**Kick-off: six-axis robot arm for loading lathes**

We are starting a six-axis industrial robot arm on its own floor stand, complete with a gripper. It is for plants that turn shafts in batches and still load by hand. They run two shifts, own their machines and repair them with their own fitters. Plan for 150 a year.

Blanks weigh up to 10 kg. Each ends in a collar 27 mm across and 12 mm long, with a 20 mm neck behind it. The centre of mass lies up to 60 mm beyond the collar's middle. Blanks stand upright on a conveyor, collars 600 mm above the floor and 1,200 mm from the arm's vertical axis. They go level into a chuck 1,050 mm high and 1,400 mm out.

Machines stand on three sides, so the arm must turn at least 150° each way from straight ahead. A loaded turn of 120° may take 1.5 s. Positions must repeat within ±0.1 mm.

The arm moves between cells on a stacker truck: at most 350 kg complete, on a footprint within 1,200 mm square. It may be bolted down in each cell. The shop is at 5 to 40 °C, with oil mist and drips but no jets.

Supply is three-phase 220 V, 3 kW averaged over a cycle, and air at 5 bar. The control cabinet stands apart and is a separate project.

If power or air fails, neither the arm nor the blank may drop. Two fitters must be able to change any motor with hand tools, the arm staying on its stand. Customers will fit other tools, so the tool face follows ISO 9409-1-50-4-M6.

We have our own machining and assembly halls. Around us are foundries, forges, plastics moulders, sheet-metal and welding shops, gear cutters, heat treaters, platers and the usual drive and bearing dealers.

# The design

**From the blank back to the floor**

I start at the blank. Flange, adapter and gripper put the collar's middle 179 mm from the J5 axis, so the blank's centre hangs 239 mm out. I design for 250. That is 10 × 9.81 × 0.25 = 24.5 N m at rest, and about 28 with the wrist's own mass.

The shoulder axis stands 530 mm above the floor and 210 mm ahead of J1. For the chuck, the wrist centre must be 1,400 − 179 = 1,221 mm out and 520 mm above the shoulder, or √(1,011² + 520²) = 1,137 mm from J2. The conveyor, with the gripper pointing down, needs 1,021 mm. A lower arm of 590 mm and a forearm of 675 mm, raised 180 mm above the elbow axis, stretch to 590 + 699 = 1,289 mm. Both jobs are done with the elbow bent.

Should the J3 motor sit low and drive the elbow through a parallel link? That relieves J2 of an 8.2 kg motor at 0.59 m, which is 47 N m. The link costs extra bearings for the fitters to look after, and limits how far the elbow folds. I put the motor on the elbow axis.

The lower arm stands on one side only. A fork would hold the elbow from both sides, but would have to be opened to change a reducer. About 56 kg hangs 0.18 m beside the beam's middle and twists it with 56 × 9.81 × 0.18 = 99 N m. In the closed 6 mm walls of a hollow iron beam 132 by 60 mm that is 99,000 / (2 × 126 × 54 × 6) = 1.2 MPa; the stress round its two windows has yet to be worked out.

At the wrist, a J6 motor in line behind the tool would be simplest. It is 110 mm long. If it began at the J5 axis, the J6 reducer's seat would move from 58 to 110 mm and the load out to 302: 30 N m at rest, and about 33 with the wrist's own mass, against the 31 that the J5 reducer is rated for. Set astride the axis, it would need a wider fork. So both wrist motors lie across the forearm, 170 and 290 mm behind the wrist centre, and drive by toothed belts. J6 goes on through a shaft on the J5 axis and a pair of mitre gears. Bending J5 therefore turns J6 slightly, which the controller must correct.

**What each axis needs and gets**

The link masses are estimates, and J1 to J3 take 0.4 s to reach speed.

- **J1:** about 100 kg m² at full stretch × 6.3 rad/s² = 630 N m. The drive gives 1,225 at peak, limited by the reducer.
- **J2:** stretched level, 10 × 1.54 + 5 × 1.39 + 12 × 1.07 + 29 × 0.65 + 33 × 0.3 = 64 kg m, or 628 N m, and about 1,000 in the ramp. It has 784 rated and 1,960 peak.
- **J3:** 10 × 0.95 + 5 × 0.80 + 12 × 0.48 + 29 × 0.06 = 21 kg m, or 206 N m at rest, and an estimated 563 N m in combined ramps, against 412 and 850.
- **J4:** with the wrist bent square to the forearm the lever is the same as at J5, so 28 N m at rest and an estimated 60 in the ramps, against 39 and 98.
- **J5:** 28 and an estimated 69, against 31 and 70. This is the tightest drive.
- **J6:** a round blank asks little. The air union's seals drag an estimated 2.5 N m of the 16 rated.

J1 to J3 share one model of 1.5 kW servo motor, and J2 and J3 one size of cycloidal reducer in two ratios, so the plant stocks fewer spares. At J2, 120°/s × 141 is 2,820 rpm, under the motor's 3,000. J4 has 400 W, J5 and J6 200 W each, with hollow or short strain wave reducers. Every motor has a brake. J2's holds 10 × 141 = 1,410 N m, more than twice the static load.

On J1 the motor could stand on the axis, but then the harness would have to wrap round the outside. I set it 104 mm off, with a 24-tooth pinion on an 80-tooth gear and a hollow reducer. The cables rise through a 44 mm bore.

**Metal and how it is made**

Each kilogram at the wrist costs J2 about 12.6 N m, so elbow housing, forearm, belt covers and wrist body are A356 aluminium. The base is cast iron. Turret and lower arm are ductile iron.

At 150 a year, sand casting suits these hollow shapes: a pattern is soon worked off, a die is not. Welded boxes would need many seams and the same machining afterwards. Casting asks for 1.2° of draft and 3 mm of stock on most cut faces. The elbow's 6 mm walls freeze before its reducer seat does, so ribs 36 mm wide cross the grease chamber to feed it; the turret has the same. Most round parts are turned, flat covers and motor plates cut by laser. The stand is a 20 mm plate on four welded posts.

J1 to J4 have hard stops 2° past their ranges. At J2 and J3 an ear on the arm meets a polyurethane buffer on a cast lug, so no screw takes the blow. The J1 stop is a tough steel pin that bends in a full-speed overrun and is changed through a hatch.

**Holding the blank**

Three bought jaws press with 335 N each. At a friction of 0.5 that holds 502 N, against 98 N of weight and an estimated 270 N in the ramps. Without air a spring presses with 120 N a jaw, and friction then holds only 180 N, so each finger has a claw that reaches 2.5 mm behind the collar. A level blank also tilts in the jaws with 98 × 0.06 = 5.9 N m, which the claws must take; their strength in the ramps has to be worked out. A holding valve shuts the air in, and the spring keeps the claws closed once it has leaked away. The air crosses J6 through a rotary union, so no tube turns with J6.

**Cables**

From the turret the harness loops through conduit into the lower arm and again into the elbow. The wrist's four cables and two air tubes pass J4 in a tube of 26 mm bore. They fill (4 × 7² + 2 × 4²) / 26² = 34% of it. Over about 0.59 m of free length, 170° is 288° a metre, and the cables are rated for 360.

**Assembly and repair**

Stand, base with J1 drive, turret, J2 drive, lower arm and elbow go up in that order. The forearm is built complete on the bench with wrist and J4 reducer, then bolted to the elbow. The harness is drawn through to the elbow, where the J4 motor is plugged in and follows on its bulkhead. Covers and gripper come last.

The J2 and J3 motors draw out sideways, and the wrist motors through the forearm's sides. The J4 motor comes out rearward with the bulkhead. For the J1 motor the stand is jacked up 35 mm, which leaves 145 mm under the plate for a 130 mm motor.

**Check against the brief**

- **Payload 10 kg:** met at rest, with 28 of J5's 31 N m. In the ramps it is to be tested, with J5 at an estimated 69 of 70. The J4 bearing is as tight: an estimated 575 of 580 N m of tilt with J3 at its peak. If either limit is exceeded, the ramps must be made longer.
- **Conveyor and chuck:** met; 1,021 and 1,137 mm of 1,289.
- **Turning range:** met, ±167° against 150°.
- **120° in 1.5 s:** met by calculation; 120 / 145 + 0.4 = 1.23 s.
- **Repeatability ±0.1 mm:** to be tested.
- **Footprint:** met, 1,075 mm square over the feet, against 1,200.
- **Stacker truck:** forks get 670 mm between the feet and 101 mm under the bottom cover's screws; the buyer must be asked whether his truck fits.
- **Mass:** estimated at 298 kg; to be weighed, since castings can come out heavy.
- **Supply:** 220 V met. Air met: the gripper gives its 335 N at 5 bar. The motors' plates add up to 5.3 kW, so the 3 kW average is to be tested.
- **Power or air failure:** to be tested; brakes, valve, spring and claws are there for it.
- **Motor changes:** missed for want of a prop, and then to be tested with fitters. The arm must be propped first, since the brakes leave with the motors. Before release it must get a prop that holds lower arm and forearm in any pose, or they can fall and crush a fitter. Where it stands and where it grips has to be worked out, for up to 628 N m at J2.
- **Two shifts:** loads at rest stay within the rated torques; life is to be tested.
- **Tool face:** met in its sizes (63 mm flange, 31.5 mm recess, four M6 and a 6 mm pin on a 50 mm circle), but the heads of six screws scallop its recess. The air union's ring stands 5.5 mm ahead of the face, so a tool over 75 mm across needs it taken off.
- **Oil mist, 5 to 40 °C:** to be tested. Metal to metal, the flat covers and the belt covers would let oil creep in between their screws, so each lies on a gasket of closed-cell NBR, squeezed from 2 mm to 1.

Some other weak spots stay open. J5 and J6 have no hard stops. J6 can turn on freely, but an overrun of J5 drives the gripper into the forearm, so J5 must get a stop before release. The ears on the lower arm stand proud of its smooth outline. The big reducers' mounting faces must be confirmed with their supplier.

The stand must be anchored before the arm runs: with the mass over its middle, its weight rights it with 298 × 9.81 × 0.54 = 1,579 N m, less than J2's peak. The anchors use the jacking bolts' holes, so they come out before the J1 motor is changed. Before release the anchors must be sized, and a switch added that keeps the drives off whenever the stand is loose, since a tipping arm can crush a fitter. Until then safe anchoring is missed. To be worked out are the anchors' pull when the arm strikes a stop at full speed, what the buyer's floors hold, and how the switch senses every anchor and acts on the cabinet's stop circuit. The model still lacks the prop, the J5 stop, the sized anchors and this switch.

design.py (build123d, millimetres) builds the pieces and their assembly, and ends with product, the parts list, where each made piece names the folder of its shop programs. Its other words: bodies: what moves as one, the first standing still; joins: how the copies of a body hold; joints: a tree, each at 0 in the pose drawn; couples: gears, screws, belts and cables; cables: drawn only; order: each copy with the way it comes from, and how far; show: about six seconds of the product at work; yearly: how many are made in a year; spec: the ratings, loads, sizes and flows of such a product; drives: what moves each axis; tools: tool points with their payload; tolerances: datums, sizes and fits that matter, by piece. Part 1 of 5:

FILE: design.py
"""Six-axis industrial robot arm for 10 kg, on its stand, with a three-jaw gripper.

Each link has its own frame: x forward, y to the robot's left, z up, with the lower arm upright and the forearm level.
"""

import functools
import math
from collections import namedtuple

from build123d import *


# Axes
J2_OUT, J2_HIGH = 210, 530
ARM_LENGTH = 590
J4_HIGH = 180
WRIST_OUT = 675
POSE = {"J1": 10, "J2": 52, "J3": 1, "J4": 86, "J5": 55, "J6": 0}
TRAVEL = {"J1": (-167, 167), "J2": (-60, 140), "J3": (-155, 80), "J4": (-170, 170), "J5": (-120, 120), "J6": (-360, 360)}
OVERRUN = 2  # from the ends of the ranges of J1 to J4 to their hard stops
NOTCH_WIDE, NOTCH_DEEP = 8, 6  # at the zero of J2, J3 and J4, a key drops into two notches across the joint

# Castings and threads
STOCK = 3
DRAFT = 1.2
LEAN = math.tan(math.radians(DRAFT))
PRINT = 30  # length of a core print
PLATE_BREAK, CAST_BREAK, LIP_R = 0.5, 1, 1.5  # edges that a hand meets: chamfer on a plate, chamfer between a cut face and the cast skin, radius on a cast lip
PITCH = {3: 0.5, 4: 0.7, 5: 0.8, 6: 1, 8: 1.25, 10: 1.5, 16: 2, 40: 1.5}
CLEAR = {3: 3.4, 4: 4.5, 5: 5.5, 6: 6.6, 8: 9, 10: 11, 16: 18}
HEAD = {3: 5.5, 4: 7, 5: 8.5, 6: 10, 8: 13, 10: 16, 16: 24}
TIGHT = 0.01  # interference of the ring of a bearing that turns against the load
SLIDE = 0.02  # play of its other ring, which is pushed in by hand
KEY_PLAY = 0.3  # over the back of a key
SLIP = 0.04  # comes off a pilot or hub that slides into an H7 bore, and half of it off a thin shaft
EASY = 0.1  # comes off the pilots in milled bores over 100
FLOAT = 0.5  # axial room at each bearing or shaft end that only steadies what a reducer locates

STAND_TOP, STAND_PLATE = 130, 20
STAND_BACK, STAND_HALF = 45, 400
STAND_TIP_R, STAND_BAY_R = 68, 480
STAND_HOLE = 340  # reaches the drain plugs; with the stand raised 35 on its jacking bolts, the J1 motor is laid flat in it and drawn out under the plate
POST_D, POST_WALL = 102, 5
FOOT_R, TOE_R, TOE_OUT, JACK_LONG = 65, 42, 135, 70

# Base
FOOT_FRONT, FOOT_REAR, FOOT_HALF, FOOT_TOP = 205, -275, 204, 160
DRUM_R, DRUM_TOP, DRUM_WALL = 200, 354, 6
DECK_UNDER, J1_SEAL_Z = 340, 346
RIB_T, RIB_ANGLES, RIB_IN, RIB_TIP, RIB_FOOT = 10, (58, 140), 102, 315, 250  # ribs from under the reducer's boss down to the drum
GALLERY_Z, GALLERY_HALF, GALLERY_UNDER, DRAIN_R = 335, 14, 320, 66  # the grease way lies in a bar across the deck
BOX_REAR, BOX_HALF, BOX_TOP = -325, 95, 335
BOX_SIDE = -90  # seat of the battery cover
J1_SEAT, J1_BOSS_R, J1_FLOOR = 408, 116, 357
J1_MOTOR_Z = 337
GEAR_MODULE, PINION_TEETH, CENTRE_TEETH = 2, 24, 80
J1_MOTOR_X = GEAR_MODULE * (PINION_TEETH + CENTRE_TEETH) // 2
J1_STOP_R, J1_STOP_D, J1_PIN_D, J1_SOCKET_UNDER = 130, 30, 24, 310
J1_ZERO_R, J1_ZERO_ANGLE, J1_ZERO_D = 186, -140, 8  # at the zero of J1, a pin drops through the turret's disc into the deck

# Turret
OUTPUT_PIN_D, J1_OUTPUT_CIRCLE, HUB_CIRCLE = 8, 120, 104  # a pin stands among the screws of each big reducer's output
DISC_R, DISC_UNDER, DISC_TOP = 205, 357, 373
DOME_R, ROOF_UNDER, ROOF_TOP = 158, 472, 488
EYE_R, EYE_ANGLES, EYE_PAD_TOP = 182, (92, 108), 381
STOP_HATCH_D, STOP_HATCH_TOP = 40, 486  # the J1 stop pin is inspected and changed through the dome
WELL_R, WELL_WALL, WELL_TOP, WELL_SLOPE = 82, 10, 542, 20
SHOULDER_R, SHOULDER_RIM, PEDESTAL_X, WEB_WIDE = 113, 45, 110, 62

# Shoulder and elbow are built alike inside; y of each face
BARREL_END, HUB_FACE = -100, -102
OUTPUT_FACE, CASE_SEAT, CHAMBER, MOTOR_WALL, MOTOR_SEAT = -106, -56, -29, -5, 15
STOP_R, STOP_Y, STOP_D, STOP_HIGH, STOP_STUD, STOP_LUG = 144, -130, 36, 30, 8, 28  # the buffers and their lugs
FEED_IN, FEED_WIDE = 82, 36  # ribs across the grease chamber feed the reducer's seat, and what joins it, from the motor's wall as the metal freezes
SHOULDER_FEED_ANGLES, ELBOW_FEED_ANGLES = (155, 245), (50, 110, 210, 310)
GLAND_THREAD, GLAND_BOSS = 40, 50  # for corrugated conduit NW 29

# Lower arm
HUB_R, WAIST, ARM_WALL = 104, 66, 6
BEAM_IN, BEAM_OUT, HUB_OUT = -148, -208, -135
CUP_R, CUP_FLOOR, HUB_PAD = 90, -117, -121
EAR_ANGLE, EAR_TIP, EAR_OUT = 42, 12, -152  # the ears that strike the buffers
GLAND_TILT = 20
WINDOW_WIDE, WINDOW_LONG, WINDOW_AT, WINDOW_RIM, ARM_LID_T = 50, 84, 52, -199, 3  # two core windows in the beam's outer face
CLIP_SEAT, CLIP_X, CLIP_AT, CLIP_BORE, CLIP_REACH = -165, 13, 68, 28, 21.5  # the harness is clipped behind each window
CLIP_BOSS, ARM_RIB_T = 16, 14  # two ribs inside the front flank feed the clips' bosses and the windows' rim as the iron freezes

# Elbow housing and neck
ELBOW_R, ELBOW_RIM = 108, 92
HOUSING_R, HOUSING_WALL, HOUSING_REAR, HOUSING_FRONT = 88, 6, -116, 196
HUMP_HALF, HUMP_TOP, HUMP_FRONT = 51, 115, 138
LEDGE, BULKHEAD_T, BULKHEAD_R = -25, 10, 74
LID_BOSS, LID_BOSS_LONG = 9, 14  # the wall stays even up to the cover, with a slim boss for each screw
NECK_R, NECK_FLANGE, SEAM = 75, 206, 268
J4_MOTOR_UP = 69.3  # for a 290 belt
J4_STOP_R, J4_PIN_D = 63, 8
J4_RING_D, J4_RING_CIRCLE = 142, 132  # the J4 reducer's output ring
J4_TUBE_D, J4_TUBE_SEAT, J4_TUBE_BORE, J4_MOUTH_R = 31, 30, 26, 1.2  # the tube in which the wrist's leads twist
J4_SHAFT_BORE, J4_REDUCER_BORE = 34, 36  # what turns round that tube
TUBE_BEARING_D = 42  # a 6806 steadies the tube's rear end

# Forearm, from the wrist centre
TUBE_R, TUBE_REAR = 72, SEAM + 1 - WRIST_OUT
FORK_HALF, FORK_ROOT, ROOT_HALF, WEDGE_START = 44, -68, 36, -195
CHEEK_R, CHEEK_REAR, CHEEK_OUT, COVER_T = 54, -350, 73, 15
CHEEK_FLOOR, CHEEK_RIM = 52, 10
WRIST_MOTOR_X = {"J5": -170, "J6": -290}  # for belts of 460 and 700
BAY_REAR, BAY_FRONT, BAY_HALF = 35, 70, 32  # each wrist motor's window, with room ahead of it to work its plugs
BELT_Y = 67.5  # inner face of the pulleys
LEAD_EYE_X, LEAD_EYE_Z, LEAD_EYE_D, LEAD_EYE_T = -252, 44, 26, 6  # a cast eye ahead of the J6 motor takes the grommet that holds the wrist's leads

# Wrist and gripper, along J6 from the wrist centre
WRIST_R, WRIST_HALF, SNOUT_R, SNOUT_END = 49, 43, 41, 52
J5_OUTPUT_Y, TRUNNION_Y = 30, -31
J6_SEAT, J6_OUTPUT_X, TOOL_FACE = 58, 82, 97
WRIST_CIRCLE, WRIST_PIN_D, WRIST_PIN_IN = 27, 4, 6  # six M5 and the pins at the outputs of both size 17 reducers, and how deep a pin is pressed
GRIPPER_X, GRIPPER_R, GRIPPER_LONG, JAW_HIGH, JAW_STROKE = 115, 43, 46, 5, 8
J5_ZERO_X = -44  # at the zero of J5, a pin goes through the left cheek into the wrist body

# Servo frames: side, spigot, spigot height, bolt circle, screw, flange, shaft, shaft length, key width, key top
Frame = namedtuple("Frame", "side spigot step circle screw flange shaft reach key key_top")
BIG = Frame(130, 110, 6, 145, 8, 12, 22, 55, 6, 13.5)
SMALL = Frame(60, 50, 3, 70, 5, 7, 14, 30, 5, 9)

# HTD 5M belts and pulleys
BELT_PITCH, BELT_WIDE, BELT_BACK, PITCH_LINE = 5, 9, 1.7, 0.57
GROOVE_DEEP, GROOVE_R, GROOVE_FLARE, GROOVE_TIP_R = 2.2, 1.6, 6, 0.5
PULLEY_TEETH, J4_PULLEY_TEETH = 24, 36
PULLEY_FLANGE, PULLEY_WIDE = 2, 14


# ---------------------------------------------------------------- features

X, Y, Z = Vector(1, 0, 0), Vector(0, 1, 0), Vector(0, 0, 1)
CENTRE = [(0, 0)]
UP, DOWN = (Align.CENTER, Align.CENTER, Align.MIN), (Align.CENTER, Align.CENTER, Align.MAX)

# What is cut into a face. The face is a plane whose z points out of the metal, toward the tool.
Facing = namedtuple("Facing", "face outline rise", defaults=[15])
Rim = namedtuple("Rim", "face d")  # the chamfer round the outside of a faced end
Bevel = namedtuple("Bevel", "face outline rise")  # the chamfer along the step that a facing leaves
Pocket = namedtuple("Pocket", "face outline depth")
Bore = namedtuple("Bore", "face d depth spots lead", defaults=[CENTRE, 0])
Holes = namedtuple("Holes", "face spots d depth counter sunk pointed", defaults=[0, 0, False])
Taps = namedtuple("Taps", "face spots d depth through pitch", defaults=[False, None])


def on(origin, way):
    return Plane(origin, x_dir=Y if abs(way.X) > 0.99 else X, z_dir=way)


def top(z):
    return Plane.XY.offset(z)


def under(z):
    return on((0, 0, z), -Z)


def polar(r, angle):
    return r * math.cos(math.radians(angle)), r * math.sin(math.radians(angle))


def ring(count, circle, start=0, at=(0, 0)):
    return [(at[0] + u, at[1] + v) for u, v in (polar(circle / 2, start + 360 * k / count) for k in range(count))]


def grid(us, vs):
    return [(u, v) for u in us for v in vs]


def oblong(u0, u1, v0, v1, r=0):
    return [(u0, v0, r), (u1, v0, r), (u1, v1, r), (u0, v1, r)]


def disc(d, at=(0, 0)):
    return oblong(at[0] - d / 2, at[0] + d / 2, at[1] - d / 2, at[1] + d / 2, d / 2)


def corners(outline):
    """An outline is a list of corners (u, v) or (u, v, radius). Gives where each rounding starts, passes and ends."""
    points = [Vector(*c[:2]) for c in outline]
    for before, here, after, corner in zip(points[-1:] + points, points, points[1:] + points[:1], outline):
        a, b, r = (before - here).normalized(), (after - here).normalized(), corner[2] if len(corner) > 2 else 0
        half = math.radians(a.get_angle(b)) / 2
        yield here + a * r / math.tan(half), here + (a + b).normalized() * (r / math.sin(half) - r), here + b * r / math.tan(half)


def profile(outline, plane=Plane.XY):
    clockwise = sum(a[0] * b[1] - a[1] * b[0] for a, b in zip(outline, outline[1:] + outline[:1])) < 0
    bends = list(corners(outline[::-1] if clockwise else outline))
    with BuildSketch(plane) as sketch:
        with BuildLine():
            for (start, middle, end), following in zip(bends, bends[1:] + bends[:1]):
                if (end - start).length > 1e-6:
                    ThreePointArc(start, middle, end)
                if (following[0] - end).length > 1e-6:
                    Line(end, following[0])
        make_face()
    return sketch.sketch


def prism(outline, plane, amount, mode=Mode.ADD):
    extrude(profile(outline, plane), amount, dir=plane.z_dir, mode=mode)


def drafted(outline, plane, amount, mode=Mode.ADD, draft=DRAFT):
    with BuildPart() as block:
        extrude(profile(outline), amount, taper=draft)
    with Locations(plane):
        add(block.part, mode=mode)


def turned(outline, plane=Plane.XY, mode=Mode.ADD):
    """Revolves an outline of (radius, height) about the plane's z."""
    revolve(profile(outline, Plane(plane.origin, x_dir=plane.x_dir, z_dir=-plane.y_dir)), Axis(plane.origin, plane.z_dir), mode=mode)


def rounds(plane, spots, d, amount, mode=Mode.ADD):
    with Locations(*[plane.location * Pos(*spot) for spot in spots]):
        Cylinder(d / 2, abs(amount), align=UP if amount > 0 else DOWN, mode=mode)


def boss(plane, spots, d, high):
    """Cast bosses with draft; d is their size at the top."""
    with Locations(*[plane.location * Pos(*spot) for spot in spots]):
        Cone(d / 2 + LEAN * high, d / 2, high, align=UP)


def faced_boss(plane, spot, d, high):
    """A cast boss whose chamfer is deeper than the stock that is faced off it."""
    lead = STOCK + CAST_BREAK
    turned([(0, 0), (d / 2 + LEAN * high, 0), (d / 2, high - lead), (d / 2 - lead, high), (0, high)], Plane(plane.location * Pos(*spot)))


def ridge(face, pull):
    """Ends a pattern or a core print at a face that runs along the pull: it leans both ways from the parting."""
    for side in (1, -1):
        split(bisect_by=Plane(face.origin, z_dir=face.z_dir + pull * side * LEAN), keep=Keep.BOTTOM)


def cutter(feature):
    """The room that one feature takes, about its own origin."""
    f = feature
    with BuildPart() as tool:
        if isinstance(f, Facing):
            extrude(profile(f.outline), f.rise)
        elif isinstance(f, Rim):
            turned([(f.d / 2 - CAST_BREAK, 0), (f.d / 2 + 1, -CAST_BREAK - 1), (f.d / 2 + 1, 0)])
        elif isinstance(f, Bevel):
            extrude(profile(f.outline), f.rise, taper=-45)
        elif isinstance(f, Pocket):
            extrude(profile(f.outline), -f.depth)
        elif isinstance(f, Bore):
            mouth = [(f.d / 2, -f.lead), (f.d / 2 + f.lead, 0)] if f.lead else [(f.d / 2, 0)]
            turned([(0, -f.depth), (f.d / 2, -f.depth), *mouth, (0, 0)])
        else:
            Cylinder(f.d / 2, f.depth, align=DOWN)
            if isinstance(f, Holes) and f.counter:
                Cylinder(f.counter / 2, f.sunk, align=DOWN)
            if isinstance(f, Holes) and f.pointed:
                turned([(0, -f.depth), (f.d / 2, -f.depth), (0, -f.depth - 0.3 * f.d)])
            if isinstance(f, Taps) and not f.through:
                pitch = f.pitch or PITCH[f.d]
                Cylinder((f.d - pitch) / 2, f.depth + 3 * pitch, align=DOWN)
    return tool.part


def over(feature, height=0):
    """The places of a feature's spots, so high above its face."""
    return [feature.face.location * Pos(u, v, height) for u, v in getattr(feature, "spots", CENTRE)]


def machine(*features):
    for feature in features:
        tool = cutter(feature)
        with Locations(*over(feature)):
            add(tool, mode=Mode.SUBTRACT)


def passage(taps, long):
    """The tap drill of a port, run on to the room that it serves."""
    return Holes(taps.face, taps.spots, taps.d - (taps.pitch or PITCH[taps.d]), long)


def mouths(holes, face):
    """The countersinks at the far end of through holes that lie symmetric about x."""
    return Bore(face, holes.d, 2 * PLATE_BREAK, holes.spots, PLATE_BREAK)


def zero_notch(face, inner, outer, v=0):
    """A notch through the rim of a face, on its -x side."""
    return Pocket(face, oblong(-outer, -inner, v - NOTCH_WIDE / 2, v + NOTCH_WIDE / 2, NOTCH_WIDE / 2), NOTCH_DEEP)


def pin_slot(face, at, d, depth, way=X):
    """For a pin that clocks what a pilot or another pin centres: it is drawn out along the line between them."""
    r = (d + SLIP) / 2
    return Pocket(face, oblong(at[0] - r - way.X, at[0] + r + way.X, at[1] - r - way.Y, at[1] + r + way.Y, r), depth)


def motor_holes(frame, at=(0, 0)):
    return ring(4, frame.circle, 45, at)


def motor_seat(face, at=(0, 0), wall=20):
    """Spigot bore of a 130 frame, and the recess that squeezes its O-ring 110 x 3."""
    return Bore(face, 118, 2.3, [at]), Bore(face.offset(-2.3), BIG.spigot, wall - 2.3, [at], 0.5)


# ---------------------------------------------------------------- base

BASE_UNDER = on((0, 0, STAND_TOP), -Z)
J1_SEAT_FACE = on((0, 0, J1_SEAT), Z)
J1_MOTOR_FACE = on((0, 0, J1_MOTOR_Z), -Z)
BOX_REAR_FACE = on((BOX_REAR, 0, 224), -X)
BOX_SIDE_FACE = on((-262, BOX_SIDE, 240), -Y)
BOLT_SPOTS = grid((170, -235), (-165, 165))

BASE_SOLE = Facing(BASE_UNDER, oblong(BOX_REAR - 8, FOOT_FRONT + 1, -FOOT_HALF - 6, FOOT_HALF + 6))
BASE_BOLT_HOLES = Holes(BASE_UNDER, BOLT_SPOTS, CLEAR[16], FOOT_TOP - STAND_TOP)
BASE_PIN_HOLES = Holes(BASE_UNDER, grid((132,), (-180, 180)) + grid((-195,), (-172, 172)), 12, FOOT_TOP - STAND_TOP)
BASE_PIN_SLOT = pin_slot(BASE_UNDER, BASE_PIN_HOLES.spots[3], BASE_PIN_HOLES.d, BASE_PIN_HOLES.depth, Y)  # the rear pair takes the stand's pins
BASE_PIN_MOUTHS = mouths(BASE_PIN_HOLES, top(FOOT_TOP))
BASE_BOLT_SEATS = Bore(on((0, 0, FOOT_TOP), Z), 32, 2, BOLT_SPOTS)
EARTH_SEAT = Bore(on((0, 0, FOOT_TOP), Z), 20, 2, [(-250, -128)])  # left bare of paint
EARTH_TAP = Taps(EARTH_SEAT.face.offset(-EARTH_SEAT.depth), EARTH_SEAT.spots, 6, 13)
J1_MOTOR_PAD = Facing(J1_MOTOR_FACE, oblong(J1_MOTOR_X - 70, J1_MOTOR_X + 70, -70, 70, 25), STOCK + 1)
J1_MOTOR_BORES = motor_seat(J1_MOTOR_FACE, (J1_MOTOR_X, 0), 8)
J1_MOTOR_TAPS = Taps(J1_MOTOR_FACE, motor_holes(BIG, (J1_MOTOR_X, 0)), 8, J1_FLOOR - J1_MOTOR_Z, True)
J1_BOSS_TOP = Facing(J1_SEAT_FACE, disc(300))
J1_PILOT = Bore(J1_SEAT_FACE, 182, 9, lead=0.8)
J1_CASE_TAPS = Taps(J1_SEAT_FACE, ring(8, 204, 22.5), 10, 21)
J1_BEARING_SEAT = Bore(on((0, 0, 365), Z), 78 + SLIDE, 11, lead=0.5)
J1_SEAL_SEAT = Bore(on((0, 0, J1_SEAL_Z + 8), Z), 65, 8, lead=0.5)
# Grease goes in at the drum's right side, rises through the floor of the gear chamber, and comes out in the turret's well
J1_DRAIN_TAPS = Taps(under(GALLERY_UNDER), ring(2, 2 * DRAIN_R, 90), 8, 10)
J1_DRAINS = passage(J1_DRAIN_TAPS, J1_FLOOR - GALLERY_UNDER)
J1_INLET_TAP = Taps(on((0, 2 - DRUM_R, GALLERY_Z), -Y), CENTRE, 16, 14, pitch=1.5)
J1_GALLERY = passage(J1_INLET_TAP, DRUM_R - 2 - DRAIN_R)._replace(pointed=True)
J1_STOP_ROOM = Bore(J1_SEAT_FACE, J1_STOP_D + 6, J1_SEAT - DRUM_TOP + 1, [(-J1_STOP_R, 0)])
J1_STOP_SOCKET = Holes(top(DRUM_TOP - 1), J1_STOP_ROOM.spots, J1_PIN_D, DRUM_TOP - 1 - J1_SOCKET_UNDER)
J1_ZERO_HOLE = Holes(top(DRUM_TOP), [polar(J1_ZERO_R, J1_ZERO_ANGLE)], J1_ZERO_D, 10)
BOX_REAR_SEAT = Facing(BOX_REAR_FACE, oblong(-110, 110, -110, 115))
BOX_REAR_WINDOW = Pocket(BOX_REAR_FACE, oblong(-50, 50, -72, 72, 12), 14)
BOX_REAR_TAPS = Taps(BOX_REAR_FACE, grid((-62, 62), (-72, 0, 72)), 4, 10, True)
BOX_SIDE_SEAT = Facing(BOX_SIDE_FACE, oblong(-85, 54, -64, 100, 10))
BOX_SIDE_EDGE = Bevel(BOX_SIDE_FACE.offset(2.5), BOX_SIDE_SEAT.outline, 5)
BOX_SIDE_WINDOW = Pocket(BOX_SIDE_FACE, oblong(-40, 40, -48, 48, 10), 12)
BOX_SIDE_TAPS = Taps(BOX_SIDE_FACE, grid((-42, 42), (-55, 55)), 4, 8, True)


@functools.cache
def base_body():
    """The base as its pattern has it, parted at the sole."""
    low = STAND_TOP - STOCK
    sole = Plane.XY.offset(low)
    with BuildPart() as body:
        lean = LEAN * (BOX_TOP - low)
        prism([(-BOX_HALF - 2, low), (BOX_HALF + 2, low), (BOX_HALF + 2 - lean, BOX_TOP, 36), (lean - BOX_HALF - 2, BOX_TOP, 36)], Plane.YZ, BOX_REAR - 20)
        split(bisect_by=on((BOX_REAR - 1.5, 0, BOX_TOP), Vector(1, 0, -LEAN).normalized()))
        fillet(body.faces().sort_by(Axis.X)[0].edges().sort_by(Axis.Z)[1:], 20)
        turned([(0, low), (DRUM_R + 2, low), (DRUM_R + 2 - LEAN * (DRUM_TOP - low), DRUM_TOP, 3), (0, DRUM_TOP)])
        fillet([e for e in body.edges(Select.NEW) if (e @ 0.5).Z > FOOT_TOP], 8)
        drafted(oblong(FOOT_REAR, FOOT_FRONT, -FOOT_HALF - 2, FOOT_HALF + 2, 14), sole, FOOT_TOP - low)
        fillet([e for e in body.edges(Select.NEW) if (e @ 0.5).Z > FOOT_TOP - 1], 3)
        deck = Plane.XY.offset(DRUM_TOP)
        boss(deck, CENTRE, 2 * J1_BOSS_R, J1_SEAT + STOCK - DRUM_TOP)  # reducer seat
        fillet([e for e in body.edges().filter_by(GeomType.CIRCLE) if abs(e.arc_center.Z - DRUM_TOP) < 0.01 and e.radius < J1_BOSS_R + 5], 8)
        boss(deck, [(J1_MOTOR_X, 0)], 72, J1_SEAT + STOCK - DRUM_TOP)  # room for the pinion
    return body.part


@functools.cache
def base_core():
    sole, inner = STAND_TOP - STOCK, DRUM_R + 2 - DRUM_WALL
    with BuildPart() as core:
        prism([(BOX_SIDE + 7, sole), (-BOX_SIDE - 2, sole), (-BOX_SIDE - 3, BOX_TOP - DRUM_WALL, 30), (BOX_SIDE + 7, BOX_TOP - DRUM_WALL, 30)], Plane.YZ, BOX_REAR + 9)
        fillet(core.faces().sort_by(Axis.X)[0].edges().sort_by(Axis.Z)[1:], 13)
        turned([(0, sole - PRINT), (inner - 2, sole - PRINT), (inner, sole), (inner - LEAN * (DECK_UNDER - sole), DECK_UNDER, 5), (0, DECK_UNDER)])
        prism(oblong(J1_MOTOR_X - 66, J1_MOTOR_X + 66, -66, 66, 20), Plane.XY.offset(DECK_UNDER), J1_MOTOR_Z - STOCK - DECK_UNDER, Mode.SUBTRACT)
        for side in (1, -1):
            for angle in RIB_ANGLES:
                rib = [(RIB_IN, DECK_UNDER), (RIB_IN, RIB_TIP, 8), (DRUM_R, RIB_FOOT), (DRUM_R, DECK_UNDER)]
                prism(rib, Plane.XZ.rotated((0, 0, side * angle)).offset(-RIB_T / 2), RIB_T, Mode.SUBTRACT)
            prism(oblong(-GALLERY_HALF, GALLERY_HALF, GALLERY_UNDER, DECK_UNDER + 8, 6), on((0, side * (DRAIN_R - 14), 0), side * Y).rotated((0, 90 + 90 * side, 0)), DRUM_R, Mode.SUBTRACT)
        rounds(top(DECK_UNDER), J1_STOP_SOCKET.spots, 56, J1_SOCKET_UNDER - DECK_UNDER, Mode.SUBTRACT)
        prism(oblong(-J1_STOP_R - RIB_T / 2, RIB_T / 2 - J1_STOP_R, -110, 110), top(DECK_UNDER), RIB_TIP - DECK_UNDER, Mode.SUBTRACT)  # braces the stop's socket against the rear ribs
        turned([(0, 320), (29, 320), (29, 365), (45, 365), (46, J1_FLOOR), (87, J1_FLOOR, 4), (88, J1_SEAT + STOCK), (86, J1_SEAT + STOCK + PRINT), (0, J1_SEAT + STOCK + PRINT)])
        turned([(0, 320), (52, 320), (52, 348), (29, 348), (29, 401, 4), (0, 401)], on((J1_MOTOR_X, 0, 0), Z))
    return core.part


def make_base():
    with BuildPart() as base:
        add(base_body())
        add(base_core(), mode=Mode.SUBTRACT)
        machine(BASE_SOLE, BASE_BOLT_HOLES, BASE_PIN_HOLES, BASE_PIN_SLOT, BASE_PIN_MOUTHS, BASE_BOLT_SEATS, EARTH_SEAT, EARTH_TAP)
        machine(J1_MOTOR_PAD, *J1_MOTOR_BORES, J1_MOTOR_TAPS)
        machine(J1_BOSS_TOP, J1_PILOT, J1_CASE_TAPS, J1_BEARING_SEAT, J1_SEAL_SEAT, J1_STOP_ROOM, J1_STOP_SOCKET, J1_ZERO_HOLE)
        machine(J1_DRAIN_TAPS, J1_DRAINS, J1_INLET_TAP, J1_GALLERY)
        machine(BOX_REAR_SEAT, BOX_REAR_WINDOW, BOX_REAR_TAPS, BOX_SIDE_SEAT, BOX_SIDE_EDGE, BOX_SIDE_WINDOW, BOX_SIDE_TAPS)
    return base.part


# ---------------------------------------------------------------- barrels of shoulder and elbow

Barrel = namedtuple("Barrel", "recess pilot case_taps seat motor_bores motor_taps plugs notch")


def barrel_cuts(x, z):
    """Seats of reducer and motor on the axis through (x, z)."""
    end, seat, motor = on((x, BARREL_END, z), -Y), on((x, CASE_SEAT, z), -Y), on((x, MOTOR_SEAT, z), Y)
    wall = MOTOR_SEAT - MOTOR_WALL
    return Barrel(Bore(end, 192, CASE_SEAT - BARREL_END, lead=1), Bore(seat, 160, CHAMBER - CASE_SEAT, lead=1), Taps(seat, ring(16, 175, 11.25), 8, 18),
                  Facing(motor, oblong(-68, 68, -68, 68, 22), STOCK + 1), motor_seat(motor, wall=wall), Taps(motor, motor_holes(BIG), 8, wall, True),
                  Taps(motor.offset(STOCK), ring(2, 154, 90), 8, wall + STOCK, True), zero_notch(end, 90, 120))


def machine_barrel(b):
    machine(b.recess, b.pilot, b.case_taps, b.seat, *b.motor_bores, b.motor_taps, b.plugs, b.notch)


def barrel_outline(r, rim):
    end = BARREL_END - STOCK
    return [(0, end), (r + LEAN * end, end), (r, 0), (r - LEAN * rim, rim, LIP_R), (0, rim)]


def barrel_room(r, rim):
    """Reducer recess, grease chamber and motor shroud, with a print at each end."""
    end, shroud, floor = BARREL_END - STOCK - PRINT, r - LEAN * rim - 5, MOTOR_SEAT + STOCK
    return [(0, end), (91, end), (93, end + PRINT), (93, CASE_SEAT - STOCK), (78, CASE_SEAT - STOCK), (78, CHAMBER), (r - 8, CHAMBER, 5), (r - 8, MOTOR_WALL, 5), (52, MOTOR_WALL),
            (52, floor), (shroud, floor, 5), (shroud, rim, LIP_R), (shroud + 2, rim), (shroud, rim + PRINT), (0, rim + PRINT)]


def feeding_ribs(x, z, r, angles):
    """Takes the ribs across the grease chamber out of a barrel's core."""
    for angle in angles:
        wall = Plane((x, MOTOR_WALL, z), x_dir=X.rotate(Axis.Y, -angle), z_dir=-Y)
        prism(oblong(FEED_IN, r - 4, -FEED_WIDE / 2, FEED_WIDE / 2, 5), wall, MOTOR_WALL - CHAMBER, Mode.SUBTRACT)


# Hard stops of J2 and J3. A radial face on an ear of the arm meets a buffer squarely, and the buffer stands on a cast lug, so no screw carries the blow.
# The drives' peaks press with 14 and 6 kN. An overrun at full speed and reach (200 J at J2, 130 J at J3) squeezes the buffer by half at most, with 33 and 23 kN.
Stop = namedtuple("Stop", "angle way")  # where the ear touches, and the way round in which the buffer points


def stop_spot(stop, out, back):
    """So far outward of the middle of a buffer's face, and so far behind it."""
    return tuple(Vector(polar(STOP_R + out, stop.angle)) - Vector(polar(back, stop.angle + 90 * stop.way)))[:2]


def lug_side(stop, thick=0):
    """Inner and outer corner of a lug on the parting, so far behind its buffer's seat."""
    grow = -LEAN * STOP_Y
    return [(*stop_spot(stop, side * (STOP_D / 2 + 3 + grow), STOP_HIGH + thick + (grow if thick else -grow)), 5) for side in (-1, 1)]


def stud_tap(x, z, stop):
    (u, v), (a, b) = stop_spot(stop, 0, STOP_HIGH), polar(1, stop.angle + 90 * stop.way)
    return Taps(Plane((x + u, STOP_Y, z + v), x_dir=(-b, 0, a), z_dir=(a, -LEAN, b)), CENTRE, 8, STOP_STUD + 2)


# ---------------------------------------------------------------- turret

TURRET_UNDER = on((0, 0, DISC_UNDER), -Z)
ROOF_FACE = on((0, 0, ROOF_TOP), Z)
WELL_FACE = Plane((0, 0, WELL_TOP), x_dir=Vector(polar(1, WELL_SLOPE)[0], 0, polar(1, WELL_SLOPE)[1]), z_dir=Vector(-polar(1, WELL_SLOPE)[1], 0, polar(1, WELL_SLOPE)[0]))
TURRET_SIDE = on((J2_OUT, BARREL_END, J2_HIGH), -Y)
WELL_LONG = round(WELL_R / math.cos(math.radians(WELL_SLOPE)))

SHOULDER = barrel_cuts(J2_OUT, J2_HIGH)
J2_STOPS = [Stop(90 - end - way * (EAR_ANGLE + OVERRUN), way) for end, way in zip(TRAVEL["J2"], (-1, 1))]
J2_STOP_TAPS = [stud_tap(J2_OUT, J2_HIGH, stop) for stop in J2_STOPS]
TURRET_GLAND_TAP = Taps(TURRET_SIDE, [(-J2_OUT, 514 - J2_HIGH)], GLAND_THREAD, 34, True)
WELL_SIDE = on((0, WELL_R + 3, 519), Y)
J2_GLAND_TAPS = Taps(WELL_SIDE, [(15, 0), (-15, 0)], 16, 18, True, 1.5)
J2_GLAND_SEAT = Facing(WELL_SIDE, oblong(-32, 32, -17, 17, 17), STOCK + 1)
TURRET_ENDS = [Facing(TURRET_SIDE, disc(232)), Facing(TURRET_SIDE, disc(GLAND_BOSS + 5, *TURRET_GLAND_TAP.spots))]
TURRET_SOLE = Facing(TURRET_UNDER, disc(2 * DISC_R + 10))
DISC_EDGE, SHOULDER_EDGE = Rim(TURRET_UNDER, 2 * DISC_R), Rim(TURRET_SIDE, 2 * (SHOULDER_R + LEAN * BARREL_END))
DISC_TAPS = Taps(TURRET_UNDER, [polar(EYE_R, side * a) for side in (1, -1) for a in EYE_ANGLES], 10, EYE_PAD_TOP + 1 - DISC_UNDER, True)
EYE_MOUTHS = Bore(top(EYE_PAD_TOP + 0.5), DISC_TAPS.d, 2, DISC_TAPS.spots, CAST_BREAK)
DISC_ZERO_HOLE = Holes(TURRET_UNDER, [polar(J1_ZERO_R, -J1_ZERO_ANGLE)], J1_ZERO_D, DISC_TOP + 4 - DISC_UNDER)
J1_OUTPUT_PAD = Facing(on((0, 0, ROOF_UNDER - 4), -Z), disc(176), STOCK + 1)
J1_OUTPUT_PILOT = Bore(on((0, 0, ROOF_UNDER - 4), -Z), 150, 4, lead=0.8)
J1_TUBE_BORE = Bore(ROOF_FACE, 50, ROOF_TOP - ROOF_UNDER)
J1_TUBE_RECESS = Bore(ROOF_FACE, 56, 1.5)
ROOF_PAD = Facing(ROOF_FACE, disc(2 * (WELL_R - WELL_WALL) - 4), STOCK + 1)
J1_OUTPUT_HOLES = Holes(ROOF_FACE, ring(9, J1_OUTPUT_CIRCLE), CLEAR[10], ROOF_TOP - ROOF_UNDER)
J1_PIN_SLOT = pin_slot(ROOF_FACE, (-J1_OUTPUT_CIRCLE / 2, 0), OUTPUT_PIN_D, ROOF_TOP - ROOF_UNDER)
J1_OUTLET_TAP = Taps(ROOF_FACE, [(-45, 0)], 8, ROOF_TOP - ROOF_UNDER, True)
STOP_HATCH_FACE = on((-J1_STOP_R, 0, STOP_HATCH_TOP), Z)
STOP_HATCH_SEAT, STOP_HATCH = Facing(STOP_HATCH_FACE, disc(STOP_HATCH_D + 18), STOCK + 1), Bore(STOP_HATCH_FACE, STOP_HATCH_D, 58, lead=0.8)
J1_TUBE_TAPS = Taps(ROOF_FACE, ring(4, 68, 45), 4, 9)
WELL_SEAT = Facing(WELL_FACE, oblong(-110, WELL_LONG + 3, -100, 100, 10))
WELL_TAPS_BACK = 1.5  # the cover's screws slant forward, so they start this far back to lie in the middle of the upright wall
WELL_TAPS = Taps(WELL_FACE, [(u - WELL_TAPS_BACK, v) for u, v in grid((-58, 58), (-54.5, 54.5))], 4, 7)
J1_LUG_HALF = J1_STOP_R * math.sin(math.radians(180 - TRAVEL["J1"][1] - OVERRUN)) - J1_STOP_D / 2


@functools.cache
def turret_body():
    """The turret as its pattern has it, parted on the middle plane."""
    low = DISC_UNDER - 2 * STOCK
    with BuildPart() as hatch:
        rounds(STOP_HATCH_FACE.offset(STOCK + 1), CENTRE, STOP_HATCH_D + 12, -60)
        chamfer(hatch.edges().sort_by(Axis.Z)[-1], STOCK + 1 + CAST_BREAK)
        ridge(STOP_HATCH_FACE.offset(STOCK), Y)
    with BuildPart() as glands:
        drafted(oblong(-29, 29, -13, 13, 12), WELL_SIDE.offset(-14), 14 + STOCK)
        chamfer(glands.faces().sort_by(Axis.Y)[-1].edges(), STOCK + CAST_BREAK)
    middle = TURRET_SIDE.offset(BARREL_END)
    with BuildPart() as lugs:  # carry the buffers, and are tied to the barrel
        for stop in J2_STOPS:
            drafted(lug_side(stop) + lug_side(stop, STOP_LUG)[::-1], middle, -EAR_OUT)
            boss(middle, [stop_spot(stop, -30, STOP_HIGH + STOP_LUG / 2)], STOP_LUG - 4, -BARREL_END - 4)
        split(bisect_by=middle.offset(15))
    with BuildPart() as body:
        turned([(0, low), (DISC_R, low), (DISC_R, DISC_TOP, 3), (DOME_R, DISC_TOP + 4, 17), (DOME_R - 3, 441, 40), (WELL_R + 22, ROOF_TOP - 4, 25), (WELL_R, ROOF_TOP + 2, 10), (WELL_R, 600), (0, 600)])
        ridge(WELL_FACE.offset(STOCK + 1), Y)
        ridge(under(low + 0.1), Y)
        add(hatch.part)
        for side in (1, -1):  # pads for the lifting eyes
            drafted(oblong(-74, 12, -side * (DISC_TOP - 12), -side * (EYE_PAD_TOP + 4), 7), on((0, 0, 0), side * Y), EYE_R + 11)
        turned(barrel_outline(SHOULDER_R, SHOULDER_RIM), on((J2_OUT, 0, J2_HIGH), Y))
        turned([(0, DISC_TOP - 3), (93, DISC_TOP - 3), (93, DISC_TOP - 1), (74, DISC_TOP + 4, 16), (78, 450, 36), (0, 450)], on((PEDESTAL_X, 0, 0), Z))
        web = [(20, 430), (160, 430), (J2_OUT, J2_HIGH), (165, 628), (84, 566, 30), (20, 535)]
        drafted(web, Plane.XZ, WEB_WIDE, draft=3)
        drafted([(x, -z, *r) for x, z, *r in web], on((0, 0, 0), Y), 10, draft=3)
        add(lugs.part)
        faced_boss(middle, *TURRET_GLAND_TAP.spots, GLAND_BOSS, STOCK - BARREL_END)
        add(glands.part)
    return body.part


@functools.cache
def turret_cores():
    low, inner, roof = DISC_UNDER - STOCK - PRINT, WELL_R - WELL_WALL, ROOF_TOP + STOCK
    with BuildPart() as dome:
        turned([(0, low), (DOME_R - 8, low), (DOME_R - 10, 438, 32), (96, ROOF_UNDER + 2, 10), (90, ROOF_UNDER - 4 - STOCK), (22, ROOF_UNDER - 4 - STOCK), (22, roof), (inner, roof), (inner, 640), (0, 640)])
        rounds(STOP_HATCH_FACE.offset(2 * PRINT), CENTRE, STOP_HATCH_D - 2 * STOCK, -2 * PRINT - STOP_HATCH.depth)
        boss(TURRET_SIDE.offset(-TURRET_GLAND_TAP.depth), TURRET_GLAND_TAP.spots, GLAND_THREAD - 7, 50)
        ridge(WELL_FACE.offset(STOCK + PRINT), Y)
        ridge(under(low + 1), Y)
        prism(oblong(J1_STOP_R - 12, DOME_R, -J1_LUG_HALF, J1_LUG_HALF, 3), Plane.XY.offset(J1_SEAT + 3), 60, Mode.SUBTRACT)  # lug of the J1 stop
    with BuildPart() as barrel:
        turned(barrel_room(SHOULDER_R, SHOULDER_RIM), on((J2_OUT, 0, J2_HIGH), Y))
        feeding_ribs(J2_OUT, J2_HIGH, SHOULDER_R, SHOULDER_FEED_ANGLES)
    return dome.part, barrel.part


def make_turret():
    with BuildPart() as turret:
        add(turret_body())
        add(turret_cores(), mode=Mode.SUBTRACT)
        machine(TURRET_SOLE, DISC_TAPS, J1_OUTPUT_PAD, J1_OUTPUT_PILOT, ROOF_PAD, J1_TUBE_RECESS, J1_TUBE_BORE, J1_OUTPUT_HOLES, J1_TUBE_TAPS)
        machine(EYE_MOUTHS, DISC_ZERO_HOLE, J1_PIN_SLOT, J1_OUTLET_TAP, STOP_HATCH_SEAT, STOP_HATCH)
        machine(*TURRET_ENDS, *J2_STOP_TAPS, TURRET_GLAND_TAP, J2_GLAND_SEAT, J2_GLAND_TAPS, WELL_SEAT, WELL_TAPS, DISC_EDGE, SHOULDER_EDGE)
        machine_barrel(SHOULDER)
    return turret.part


# ---------------------------------------------------------------- lower arm

HUB_SIDE = on((0, HUB_FACE, 0), Y)
HUBS = [(0, 0), (0, -ARM_LENGTH)]
WAIST_R = ((ARM_LENGTH / 2) ** 2 + WAIST**2 - HUB_R**2) / (2 * (HUB_R - WAIST))
WAIST_ANGLE = math.degrees(math.atan2(ARM_LENGTH / 2, WAIST + WAIST_R))
ARM_MIDDLE = Axis((0, 0, ARM_LENGTH / 2), Y)
HUB_FACINGS = [Facing(HUB_SIDE, oblong(-110, 110, v - 125, v + 125)) for _, v in HUBS]
HUB_PILOTS = Bore(HUB_SIDE, 130, HUB_FACE - OUTPUT_FACE, HUBS, 0.8)
HUB_HOLES = Holes(HUB_SIDE, [spot for hub in HUBS for spot in ring(12, HUB_CIRCLE, 15, hub)], CLEAR[10], HUB_FACE - HUB_PAD + STOCK)
HUB_PIN_SLOTS = [pin_slot(HUB_SIDE, (HUB_CIRCLE / 2, v), OUTPUT_PIN_D, HUB_HOLES.depth) for _, v in HUBS]
HUB_NOTCHES = [zero_notch(HUB_SIDE, 92, 112, v) for _, v in HUBS]
HUB_PADS = [Facing(on((0, HUB_PAD, z), -Y), disc(134), STOCK + 1) for z in (0, ARM_LENGTH)]
HUB_PORTS = Taps(HUB_SIDE, [spot for hub in HUBS for spot in ring(2, 50, 0, hub)], 8, HUB_FACE - HUB_PAD + STOCK, True)  # hold the casting on the machine; plugged, they serve the reducer's grease holes, which are not drawn
HUB_PORT_MOUTHS = Bore(HUB_SIDE, HUB_PORTS.d, 13, HUB_PORTS.spots, 12)
ARM_GLAND_FACES = [on((0, -164, z), Vector(0, -polar(1, GLAND_TILT)[1], way * polar(1, GLAND_TILT)[0])) for z, way in ((84, -1), (ARM_LENGTH - 84, 1))]
ARM_GLAND_SEATS = [Facing(face, disc(GLAND_BOSS + 6), 10) for face in ARM_GLAND_FACES]
ARM_GLAND_TAPS = [Taps(face, CENTRE, GLAND_THREAD, 22, True) for face in ARM_GLAND_FACES]
ARM_BACK, CLIP_FACE = (on((0, y, ARM_LENGTH / 2), -Y) for y in (BEAM_OUT + ARM_LID_T, CLIP_SEAT))
ARM_LID_HALF = WINDOW_WIDE / 2 + 13, WINDOW_AT + WINDOW_LONG / 2 + 13
ARM_LID_TAPS = Taps(ARM_BACK, grid((-32, 32), (-98, 0, 98)), 4, WINDOW_RIM - BEAM_OUT - ARM_LID_T, True)

CLIP_TAPS, ARM_EARTH_TAP = Taps(CLIP_FACE, grid((CLIP_X,), (-CLIP_AT, CLIP_AT)), 6, 10), Taps(CLIP_FACE, [(CLIP_X, CLIP_AT - 25)], 6, 10)
CLIP_SEATS = [Facing(CLIP_FACE, disc(22, spot), STOCK + 1) for spot in CLIP_TAPS.spots + ARM_EARTH_TAP.spots]  # left bare of paint
ARM_RIBS = [(-CLIP_AT, -CLIP_AT), (ARM_EARTH_TAP.spots[0][1], CLIP_AT)]  # the first and last boss on each


def arm_lid_outline(margin):
    u, v = (half + margin for half in ARM_LID_HALF)
    return oblong(-u, u, -v, v, 8 + margin)


ARM_LID_SEAT = Facing(ARM_BACK, arm_lid_outline(1), ARM_LID_T + 2)
ARM_PAD, ARM_PAD_HIGH = [(u, v, ARM_LID_HALF[0] - 1) for u, v, _ in arm_lid_outline(-1)], ARM_LID_T + 1  # the casting lies on it while its hubs are cut; the cover's seat takes it off


def flipped(points):
    """The same corners at the arm's other end."""
    return [(u, ARM_LENGTH - z, *rest) for u, z, *rest in reversed(points)]


def arm_bow(wall):
    """The arm's inner face from hub to hub, wall inside its skin."""
    face = HUB_FACE + STOCK - wall
    bow = [(face, -120), (face, 106, 50 - wall), (BEAM_IN - wall, 168 - wall / 2, 90)]
    return bow + flipped(bow)


def arm_half(wall):
    """The front half of the arm, wall inside its skin: waisted from the side, bowed outward from the front."""
    r, touch = HUB_R - wall, polar(HUB_R - wall, WAIST_ANGLE)
    back = [(BEAM_OUT + wall, 135, 300), (HUB_OUT + wall + 3, -120)]
    with BuildPart() as half:
        with BuildSketch(Plane.XZ):
            with BuildLine():
                RadiusArc((0, -r), touch, -r)
                RadiusArc(touch, (touch[0], ARM_LENGTH - touch[1]), WAIST_R + wall)
                RadiusArc((touch[0], ARM_LENGTH - touch[1]), (0, ARM_LENGTH + r), -r)
                Line((0, ARM_LENGTH + r), (0, -r))
            make_face()
        extrude(amount=250, both=True)
        drafted(arm_bow(wall) + flipped(back) + back, Plane.YZ, HUB_R + 1, Mode.INTERSECT)
        fillet([e for e in half.edges() if e.center().X > 1 and e.geom_type != GeomType.LINE], 12 - wall)
    return half.part


def arm_ears():
    """The ears on the front flank, one at each hub."""
    root, tip = (Vector(polar(r, 90 - EAR_ANGLE)) for r in (HUB_R - 2, STOP_R + STOP_D / 2 + 4))
    heel = tip + Vector(polar(EAR_TIP, 180 - EAR_ANGLE))
    ear = [(root.X, root.Y), (tip.X, tip.Y, 3), (heel.X, heel.Y, 8), (WAIST, heel.Y + EAR_TIP), (WAIST, root.Y + EAR_TIP)]
    with BuildPart() as ears:
        for outline in (ear, flipped(ear)):
            prism(outline, Plane.XZ, -BEAM_OUT)
        drafted(arm_bow(STOCK) + [(EAR_OUT - 2, ARM_LENGTH + 120), (EAR_OUT - 2, -120)], Plane.YZ, tip.X + 1, Mode.INTERSECT)
    return ears.part


@functools.cache
def lower_arm_body():
    with BuildPart() as body:
        for half in (arm_half(0), arm_ears()):
            add([half, half.rotate(ARM_MIDDLE, 180)])
        prism(ARM_PAD, ARM_BACK, ARM_PAD_HIGH)
    return body.part


@functools.cache
def lower_arm_core():
    """The hollow of the beam, with a print through each window, and the two cups round the hub screws."""
    hubs = [on((0, 0, z), -Y) for z in (0, ARM_LENGTH)]
    with BuildPart() as core:
        add([half := arm_half(ARM_WALL), half.rotate(ARM_MIDDLE, 180)])
        for hub in hubs:
            rounds(hub, CENTRE, 2 * (CUP_R + 11), 250, Mode.SUBTRACT)
        for hub in hubs:
            turned([(0, -HUB_PAD - 1), (34, -HUB_PAD - 1), (38, STOCK - HUB_PAD), (62, STOCK - HUB_PAD), (66, -CUP_FLOOR), (CUP_R, -CUP_FLOOR, 6), (CUP_R, PRINT - BEAM_OUT), (0, PRINT - BEAM_OUT)], hub)
        rim = ARM_BACK.offset(BEAM_OUT + ARM_LID_T - WINDOW_RIM)
        prism(arm_lid_outline(6), rim, 2 * ARM_WALL, Mode.SUBTRACT)
        flank, back, edge = WAIST - ARM_RIB_T, BEAM_OUT + ARM_RIB_T, WINDOW_WIDE / 2 + 2
        rib = [(CLIP_X, BEAM_IN), (HUB_R, BEAM_IN), (HUB_R, BEAM_OUT), (edge, BEAM_OUT), (edge, back, 3), (flank, back, 5), (flank, CLIP_SEAT + 1, 5), (CLIP_X, CLIP_SEAT + 1)]
        for start, end in ARM_RIBS:
            prism(rib, top(ARM_LENGTH / 2 + start - ARM_RIB_T / 2), end - start + ARM_RIB_T, Mode.SUBTRACT)
        for v in (-WINDOW_AT, WINDOW_AT):
            prism(oblong(-WINDOW_WIDE / 2, WINDOW_WIDE / 2, v - WINDOW_LONG / 2, v + WINDOW_LONG / 2, WINDOW_WIDE / 2), rim, WINDOW_RIM - BEAM_OUT + PRINT)
        prism(ARM_PAD, ARM_BACK.offset(ARM_PAD_HIGH), PRINT)
        rounds(CLIP_FACE.offset(STOCK), CLIP_TAPS.spots + ARM_EARTH_TAP.spots, CLIP_BOSS, CLIP_SEAT - BEAM_IN, Mode.SUBTRACT)
        ridge(on((0, BEAM_OUT - PRINT + 1, 0), -Y), X)
        for face in ARM_GLAND_FACES:
            rounds(face.offset(STOCK), CENTRE, GLAND_BOSS + 2, -STOCK - 22, Mode.SUBTRACT)
            rounds(face.offset(STOCK + 6), CENTRE, GLAND_THREAD - 6, -STOCK - 32)
    return core.part


def make_lower_arm():
    with BuildPart() as arm:
        add(lower_arm_body())
        add(lower_arm_core(), mode=Mode.SUBTRACT)
        machine(*HUB_FACINGS, HUB_PILOTS, HUB_HOLES, HUB_PORTS, HUB_PORT_MOUTHS, *HUB_PADS, *ARM_GLAND_SEATS, *ARM_GLAND_TAPS)
        machine(*HUB_PIN_SLOTS, *HUB_NOTCHES, ARM_LID_SEAT, ARM_LID_TAPS, *CLIP_SEATS, CLIP_TAPS, ARM_EARTH_TAP)
    return arm.part


# ---------------------------------------------------------------- elbow housing

ELBOW = barrel_cuts(0, 0)
ELBOW_SIDE = on((0, BARREL_END, 0), -Y)
J4_LINE = on((0, 0, J4_HIGH), X)
HOUSING_FRONT_FACE = on((HOUSING_FRONT, 0, J4_HIGH), X)
HOUSING_REAR_FACE = Plane((HOUSING_REAR, 0, J4_HIGH), x_dir=-Y, z_dir=-X)
LEDGE_FACE = HOUSING_REAR_FACE.offset(HOUSING_REAR - LEDGE)

J3_STOPS = [Stop(270 + end - way * (EAR_ANGLE + OVERRUN), way) for end, way in zip(TRAVEL["J3"], (1, -1))]
J3_STOP_ANGLE = 90 + sum(TRAVEL["J3"]) / 2  # one lug carries both buffers
J3_STOP_TAPS = [stud_tap(0, 0, stop) for stop in J3_STOPS]
PLINTH_OUT, PLINTH_HALF, PLINTH_HIGH, LUG_ROOT_R = 175, 37, 96, 6  # that lug blends into a plinth, which ties it to the barrel
PLINTH_FACE = Plane.XZ.rotated((0, -J3_STOP_ANGLE, 0))
ELBOW_GLAND_TAP = Taps(ELBOW_SIDE, [(50, 196)], GLAND_THREAD, 30, True)
ELBOW_ENDS = [Facing(ELBOW_SIDE, disc(2 * ELBOW_R + 6), STOCK + 1), Facing(ELBOW_SIDE, disc(GLAND_BOSS + 10, *ELBOW_GLAND_TAP.spots), STOCK + 1)]
ELBOW_EDGE = Rim(ELBOW_SIDE, 2 * (ELBOW_R + LEAN * BARREL_END))
ACCESS_TAP = Taps(on((LEDGE - 22, -HOUSING_R - 1, J4_HIGH), -Y), CENTRE, 8, HOUSING_WALL + 3, True)  # reaches the J4 pulley's set screw
HOUSING_PLUG_WAY = Vector(0, *polar(1, 45))
HOUSING_PLUG_TAP = ACCESS_TAP._replace(face=on(Vector(156, 0, J4_HIGH) + HOUSING_PLUG_WAY * (HOUSING_R + 1), HOUSING_PLUG_WAY))  # inspection hole beside the box
J3_WAY, J3_WAY_D = (28, 42), 30  # for the J3 cables
HOUSING_FRONT_SEAT = Facing(HOUSING_FRONT_FACE, disc(200))
NECK_PILOT = Bore(HOUSING_FRONT_FACE, 134, 26, lead=0.8)
NECK_TAPS = Taps(HOUSING_FRONT_FACE, ring(12, 162), 6, 17)
NECK_DOWEL_SEAT = Holes(HOUSING_FRONT_FACE, [polar(81, 255)], 6, 10)
HOUSING_REAR_SEAT = Facing(HOUSING_REAR_FACE, oblong(-100, 100, -100, 125))
ELBOW_COVER_TAPS = Taps(HOUSING_REAR_FACE, [*(polar(82, a) for a in (0, 50, 130, 180, 240, 300)), (0, HUMP_TOP - 6)], 4, 10)
BULKHEAD_SEAT = Bore(LEDGE_FACE.offset(6), 2 * BULKHEAD_R, 6)
BULKHEAD_TAPS = Taps(LEDGE_FACE, [polar(60, a) for a in (20, 160, 220, 320)], 5, 14, True)


def hump_side(wall, rear):
    top, front = J4_HIGH + HUMP_TOP - wall, HUMP_FRONT - wall / 2
    return [(rear, J4_HIGH), (front + 43, J4_HIGH), (front + 43, top - 60), (front, top, 8), (rear, top)]


@functools.cache
def elbow_body():
    """The elbow housing as its pattern has it, parted on the middle plane."""
    rear, front, end = HOUSING_REAR - STOCK, HOUSING_FRONT + STOCK, STOCK - BARREL_END
    with BuildPart() as hump:
        drafted(hump_side(0, rear - 20), Plane.XZ, HUMP_HALF)
        fillet(hump.edges().group_by(Axis.Y)[0].filter_by(lambda e: e.center().Z > J4_HIGH + 70 and e.center().X > rear), 7)
    with BuildPart() as lug:
        drafted(oblong(0, PLINTH_OUT, -PLINTH_HALF, PLINTH_HALF, 12), PLINTH_FACE, PLINTH_HIGH)
        drafted(lug_side(J3_STOPS[0]) + lug_side(J3_STOPS[1])[::-1], Plane.XZ, -EAR_OUT)
        fillet(lug.faces().filter_by(Plane.XZ).sort_by(Axis.Y)[1].inner_wires().edges(), LUG_ROOT_R)
    with BuildPart() as body:
        turned([(0, 0), (ELBOW_R, 0), (ELBOW_R - LEAN * end, end), (0, end)], Plane.XZ)
        turned([(0, rear - 30), (HOUSING_R, rear - 30), (HOUSING_R, front + 10), (0, front + 10)], Plane(J4_LINE.origin, x_dir=Z, z_dir=X))
        with BuildSketch():
            Ellipse(100, 70)
        extrude(amount=J4_HIGH)
        split(bisect_by=Plane.XZ)
        fillet([e for e in body.edges() if e.geom_type == GeomType.BSPLINE and e.center().Y < -1], 9)
        add(hump.part)
        fillet([e for e in body.edges(Select.NEW) if (e @ 0.5).Y < -1 and (e @ 0.5).Z > J4_HIGH + 60], 6)
        drafted(oblong(rear - 1, front + 1, -130, 320), Plane.XZ, end + 1, Mode.INTERSECT)
        mirror(about=Plane.XZ)
        split(bisect_by=on((0, ELBOW_RIM, 0), -Y))
        fillet(body.faces().sort_by(Axis.Y)[-1].edges(), LIP_R)
        add(lug.part)
        faced_boss(Plane.XZ, *ELBOW_GLAND_TAP.spots, GLAND_BOSS + 4, end)
    return body.part


@functools.cache
def elbow_core():
    inner, rear, front = HOUSING_R - HOUSING_WALL, HOUSING_REAR - STOCK - PRINT, HOUSING_FRONT + STOCK + PRINT
    ring_start = HOUSING_FRONT - 25
    with BuildPart() as core:
        with BuildSketch(Plane.XY.offset(40)):
            Ellipse(100 - HOUSING_WALL - 1, 70 - HOUSING_WALL - 1)
        extrude(amount=J4_HIGH - 40)
        turned([(0, rear), (inner, rear), (inner, ring_start, 4), (64, ring_start), (64, front), (0, front)], J4_LINE)
        prism(hump_side(HOUSING_WALL, rear), on((0, HUMP_HALF - HOUSING_WALL, 0), -Y), 2 * (HUMP_HALF - HOUSING_WALL))
        rounds(HOUSING_REAR_FACE.offset(STOCK + PRINT), ELBOW_COVER_TAPS.spots, LID_BOSS, -STOCK - PRINT - LID_BOSS_LONG, Mode.SUBTRACT)
        ridge(on((rear + 1, 0, 0), -X), Y)
        ridge(on((front - 1, 0, 0), X), Y)
        rounds(on((0, 90, 0), -Y), CENTRE, 2 * ELBOW_R - 2, 180, Mode.SUBTRACT)
        for side in (1, -1):  # ledges for the bulkhead
            prism([(side * u, v) for u, v in ((42, 44), (42, 24), (50, 8), (50, -8), (32, -34), (32, -80), (95, -80), (95, 44))], J4_LINE.offset(LEDGE - 6), 20, Mode.SUBTRACT)
        rounds(ELBOW_SIDE, ELBOW_GLAND_TAP.spots, GLAND_BOSS + 4, -20, Mode.SUBTRACT)
        boss(ELBOW_SIDE.offset(-30), ELBOW_GLAND_TAP.spots, GLAND_THREAD - 7, 45)
        turned(barrel_room(ELBOW_R, ELBOW_RIM), on((0, 0, 0), Y))
        feeding_ribs(0, 0, ELBOW_R, ELBOW_FEED_ANGLES)
        rounds(Plane.XY.offset(80), [J3_WAY], J3_WAY_D, 50)
    return core.part


def make_elbow_housing():
    with BuildPart() as housing:
        add(elbow_body())
        add(elbow_core(), mode=Mode.SUBTRACT)
        machine(*ELBOW_ENDS, *J3_STOP_TAPS, ELBOW_GLAND_TAP, ACCESS_TAP, HOUSING_PLUG_TAP, HOUSING_FRONT_SEAT, NECK_PILOT, NECK_TAPS, NECK_DOWEL_SEAT)
        machine(HOUSING_REAR_SEAT, ELBOW_COVER_TAPS, BULKHEAD_SEAT, BULKHEAD_TAPS, ELBOW_EDGE)
        machine_barrel(ELBOW)
    return housing.part


# ---------------------------------------------------------------- forearm and its covers

Cheek = namedtuple("Cheek", "seat pocket bore hub_taps plate_taps cover_taps")
COVER_SPOTS = [*grid((-235, -75), (-48.5, 48.5)), (49, 0)]
PLATE_SPOTS = grid((-20, 20), (-37.5, 37.5))
TUBE_FACE = on((TUBE_REAR, 0, 0), -X)
TUBE_SEAT, TUBE_EDGE = Facing(TUBE_FACE, disc(160)), Rim(TUBE_FACE, 2 * TUBE_R)
TUBE_PILOT = Bore(TUBE_FACE, 100, 6, lead=0.8)
TUBE_TAPS = Taps(TUBE_FACE, ring(12, J4_RING_CIRCLE, 15), 5, 13)
TUBE_PIN_AT, TUBE_PIN_D = (0, 64), 6  # clocks the forearm on the J4 reducer
TUBE_PIN_SLOT = pin_slot(TUBE_FACE, TUBE_PIN_AT, TUBE_PIN_D, 7, Y)
TUBE_NOTCH = zero_notch(TUBE_FACE, 62, 80)
CHEEK_ZERO_HOLE = Holes(on((0, CHEEK_FLOOR, 0), Y), [(J5_ZERO_X, 0)], 5, CHEEK_FLOOR - FORK_HALF)
WEDGE_RISE = (66 - ROOT_HALF) / (FORK_ROOT - WEDGE_START)
AIR_BACK = 100  # the air tubes come out behind where the gripper turns when the wrist is bent fully back
AIR_HOLE = Holes(Plane((FORK_ROOT - AIR_BACK, 0, ROOT_HALF + AIR_BACK * WEDGE_RISE), x_dir=Y, z_dir=(WEDGE_RISE, 0, 1)), CENTRE, 12, 6)
LEAD_EYE = on((LEAD_EYE_X, 0, LEAD_EYE_Z), X)
FORK_GAP = Pocket(on((0, 0, CHEEK_R + 1), Z), oblong(FORK_ROOT, CHEEK_R + 30, -FORK_HALF, FORK_HALF, 11), 2 * CHEEK_R + 2)


def cheek_outline(inset, rear_r=14):
    r = CHEEK_R - inset
    return [(CHEEK_REAR + min(inset, 8), -r, rear_r), (r, -r, r), (r, r, r), (CHEEK_REAR + min(inset, 8), r, rear_r)]
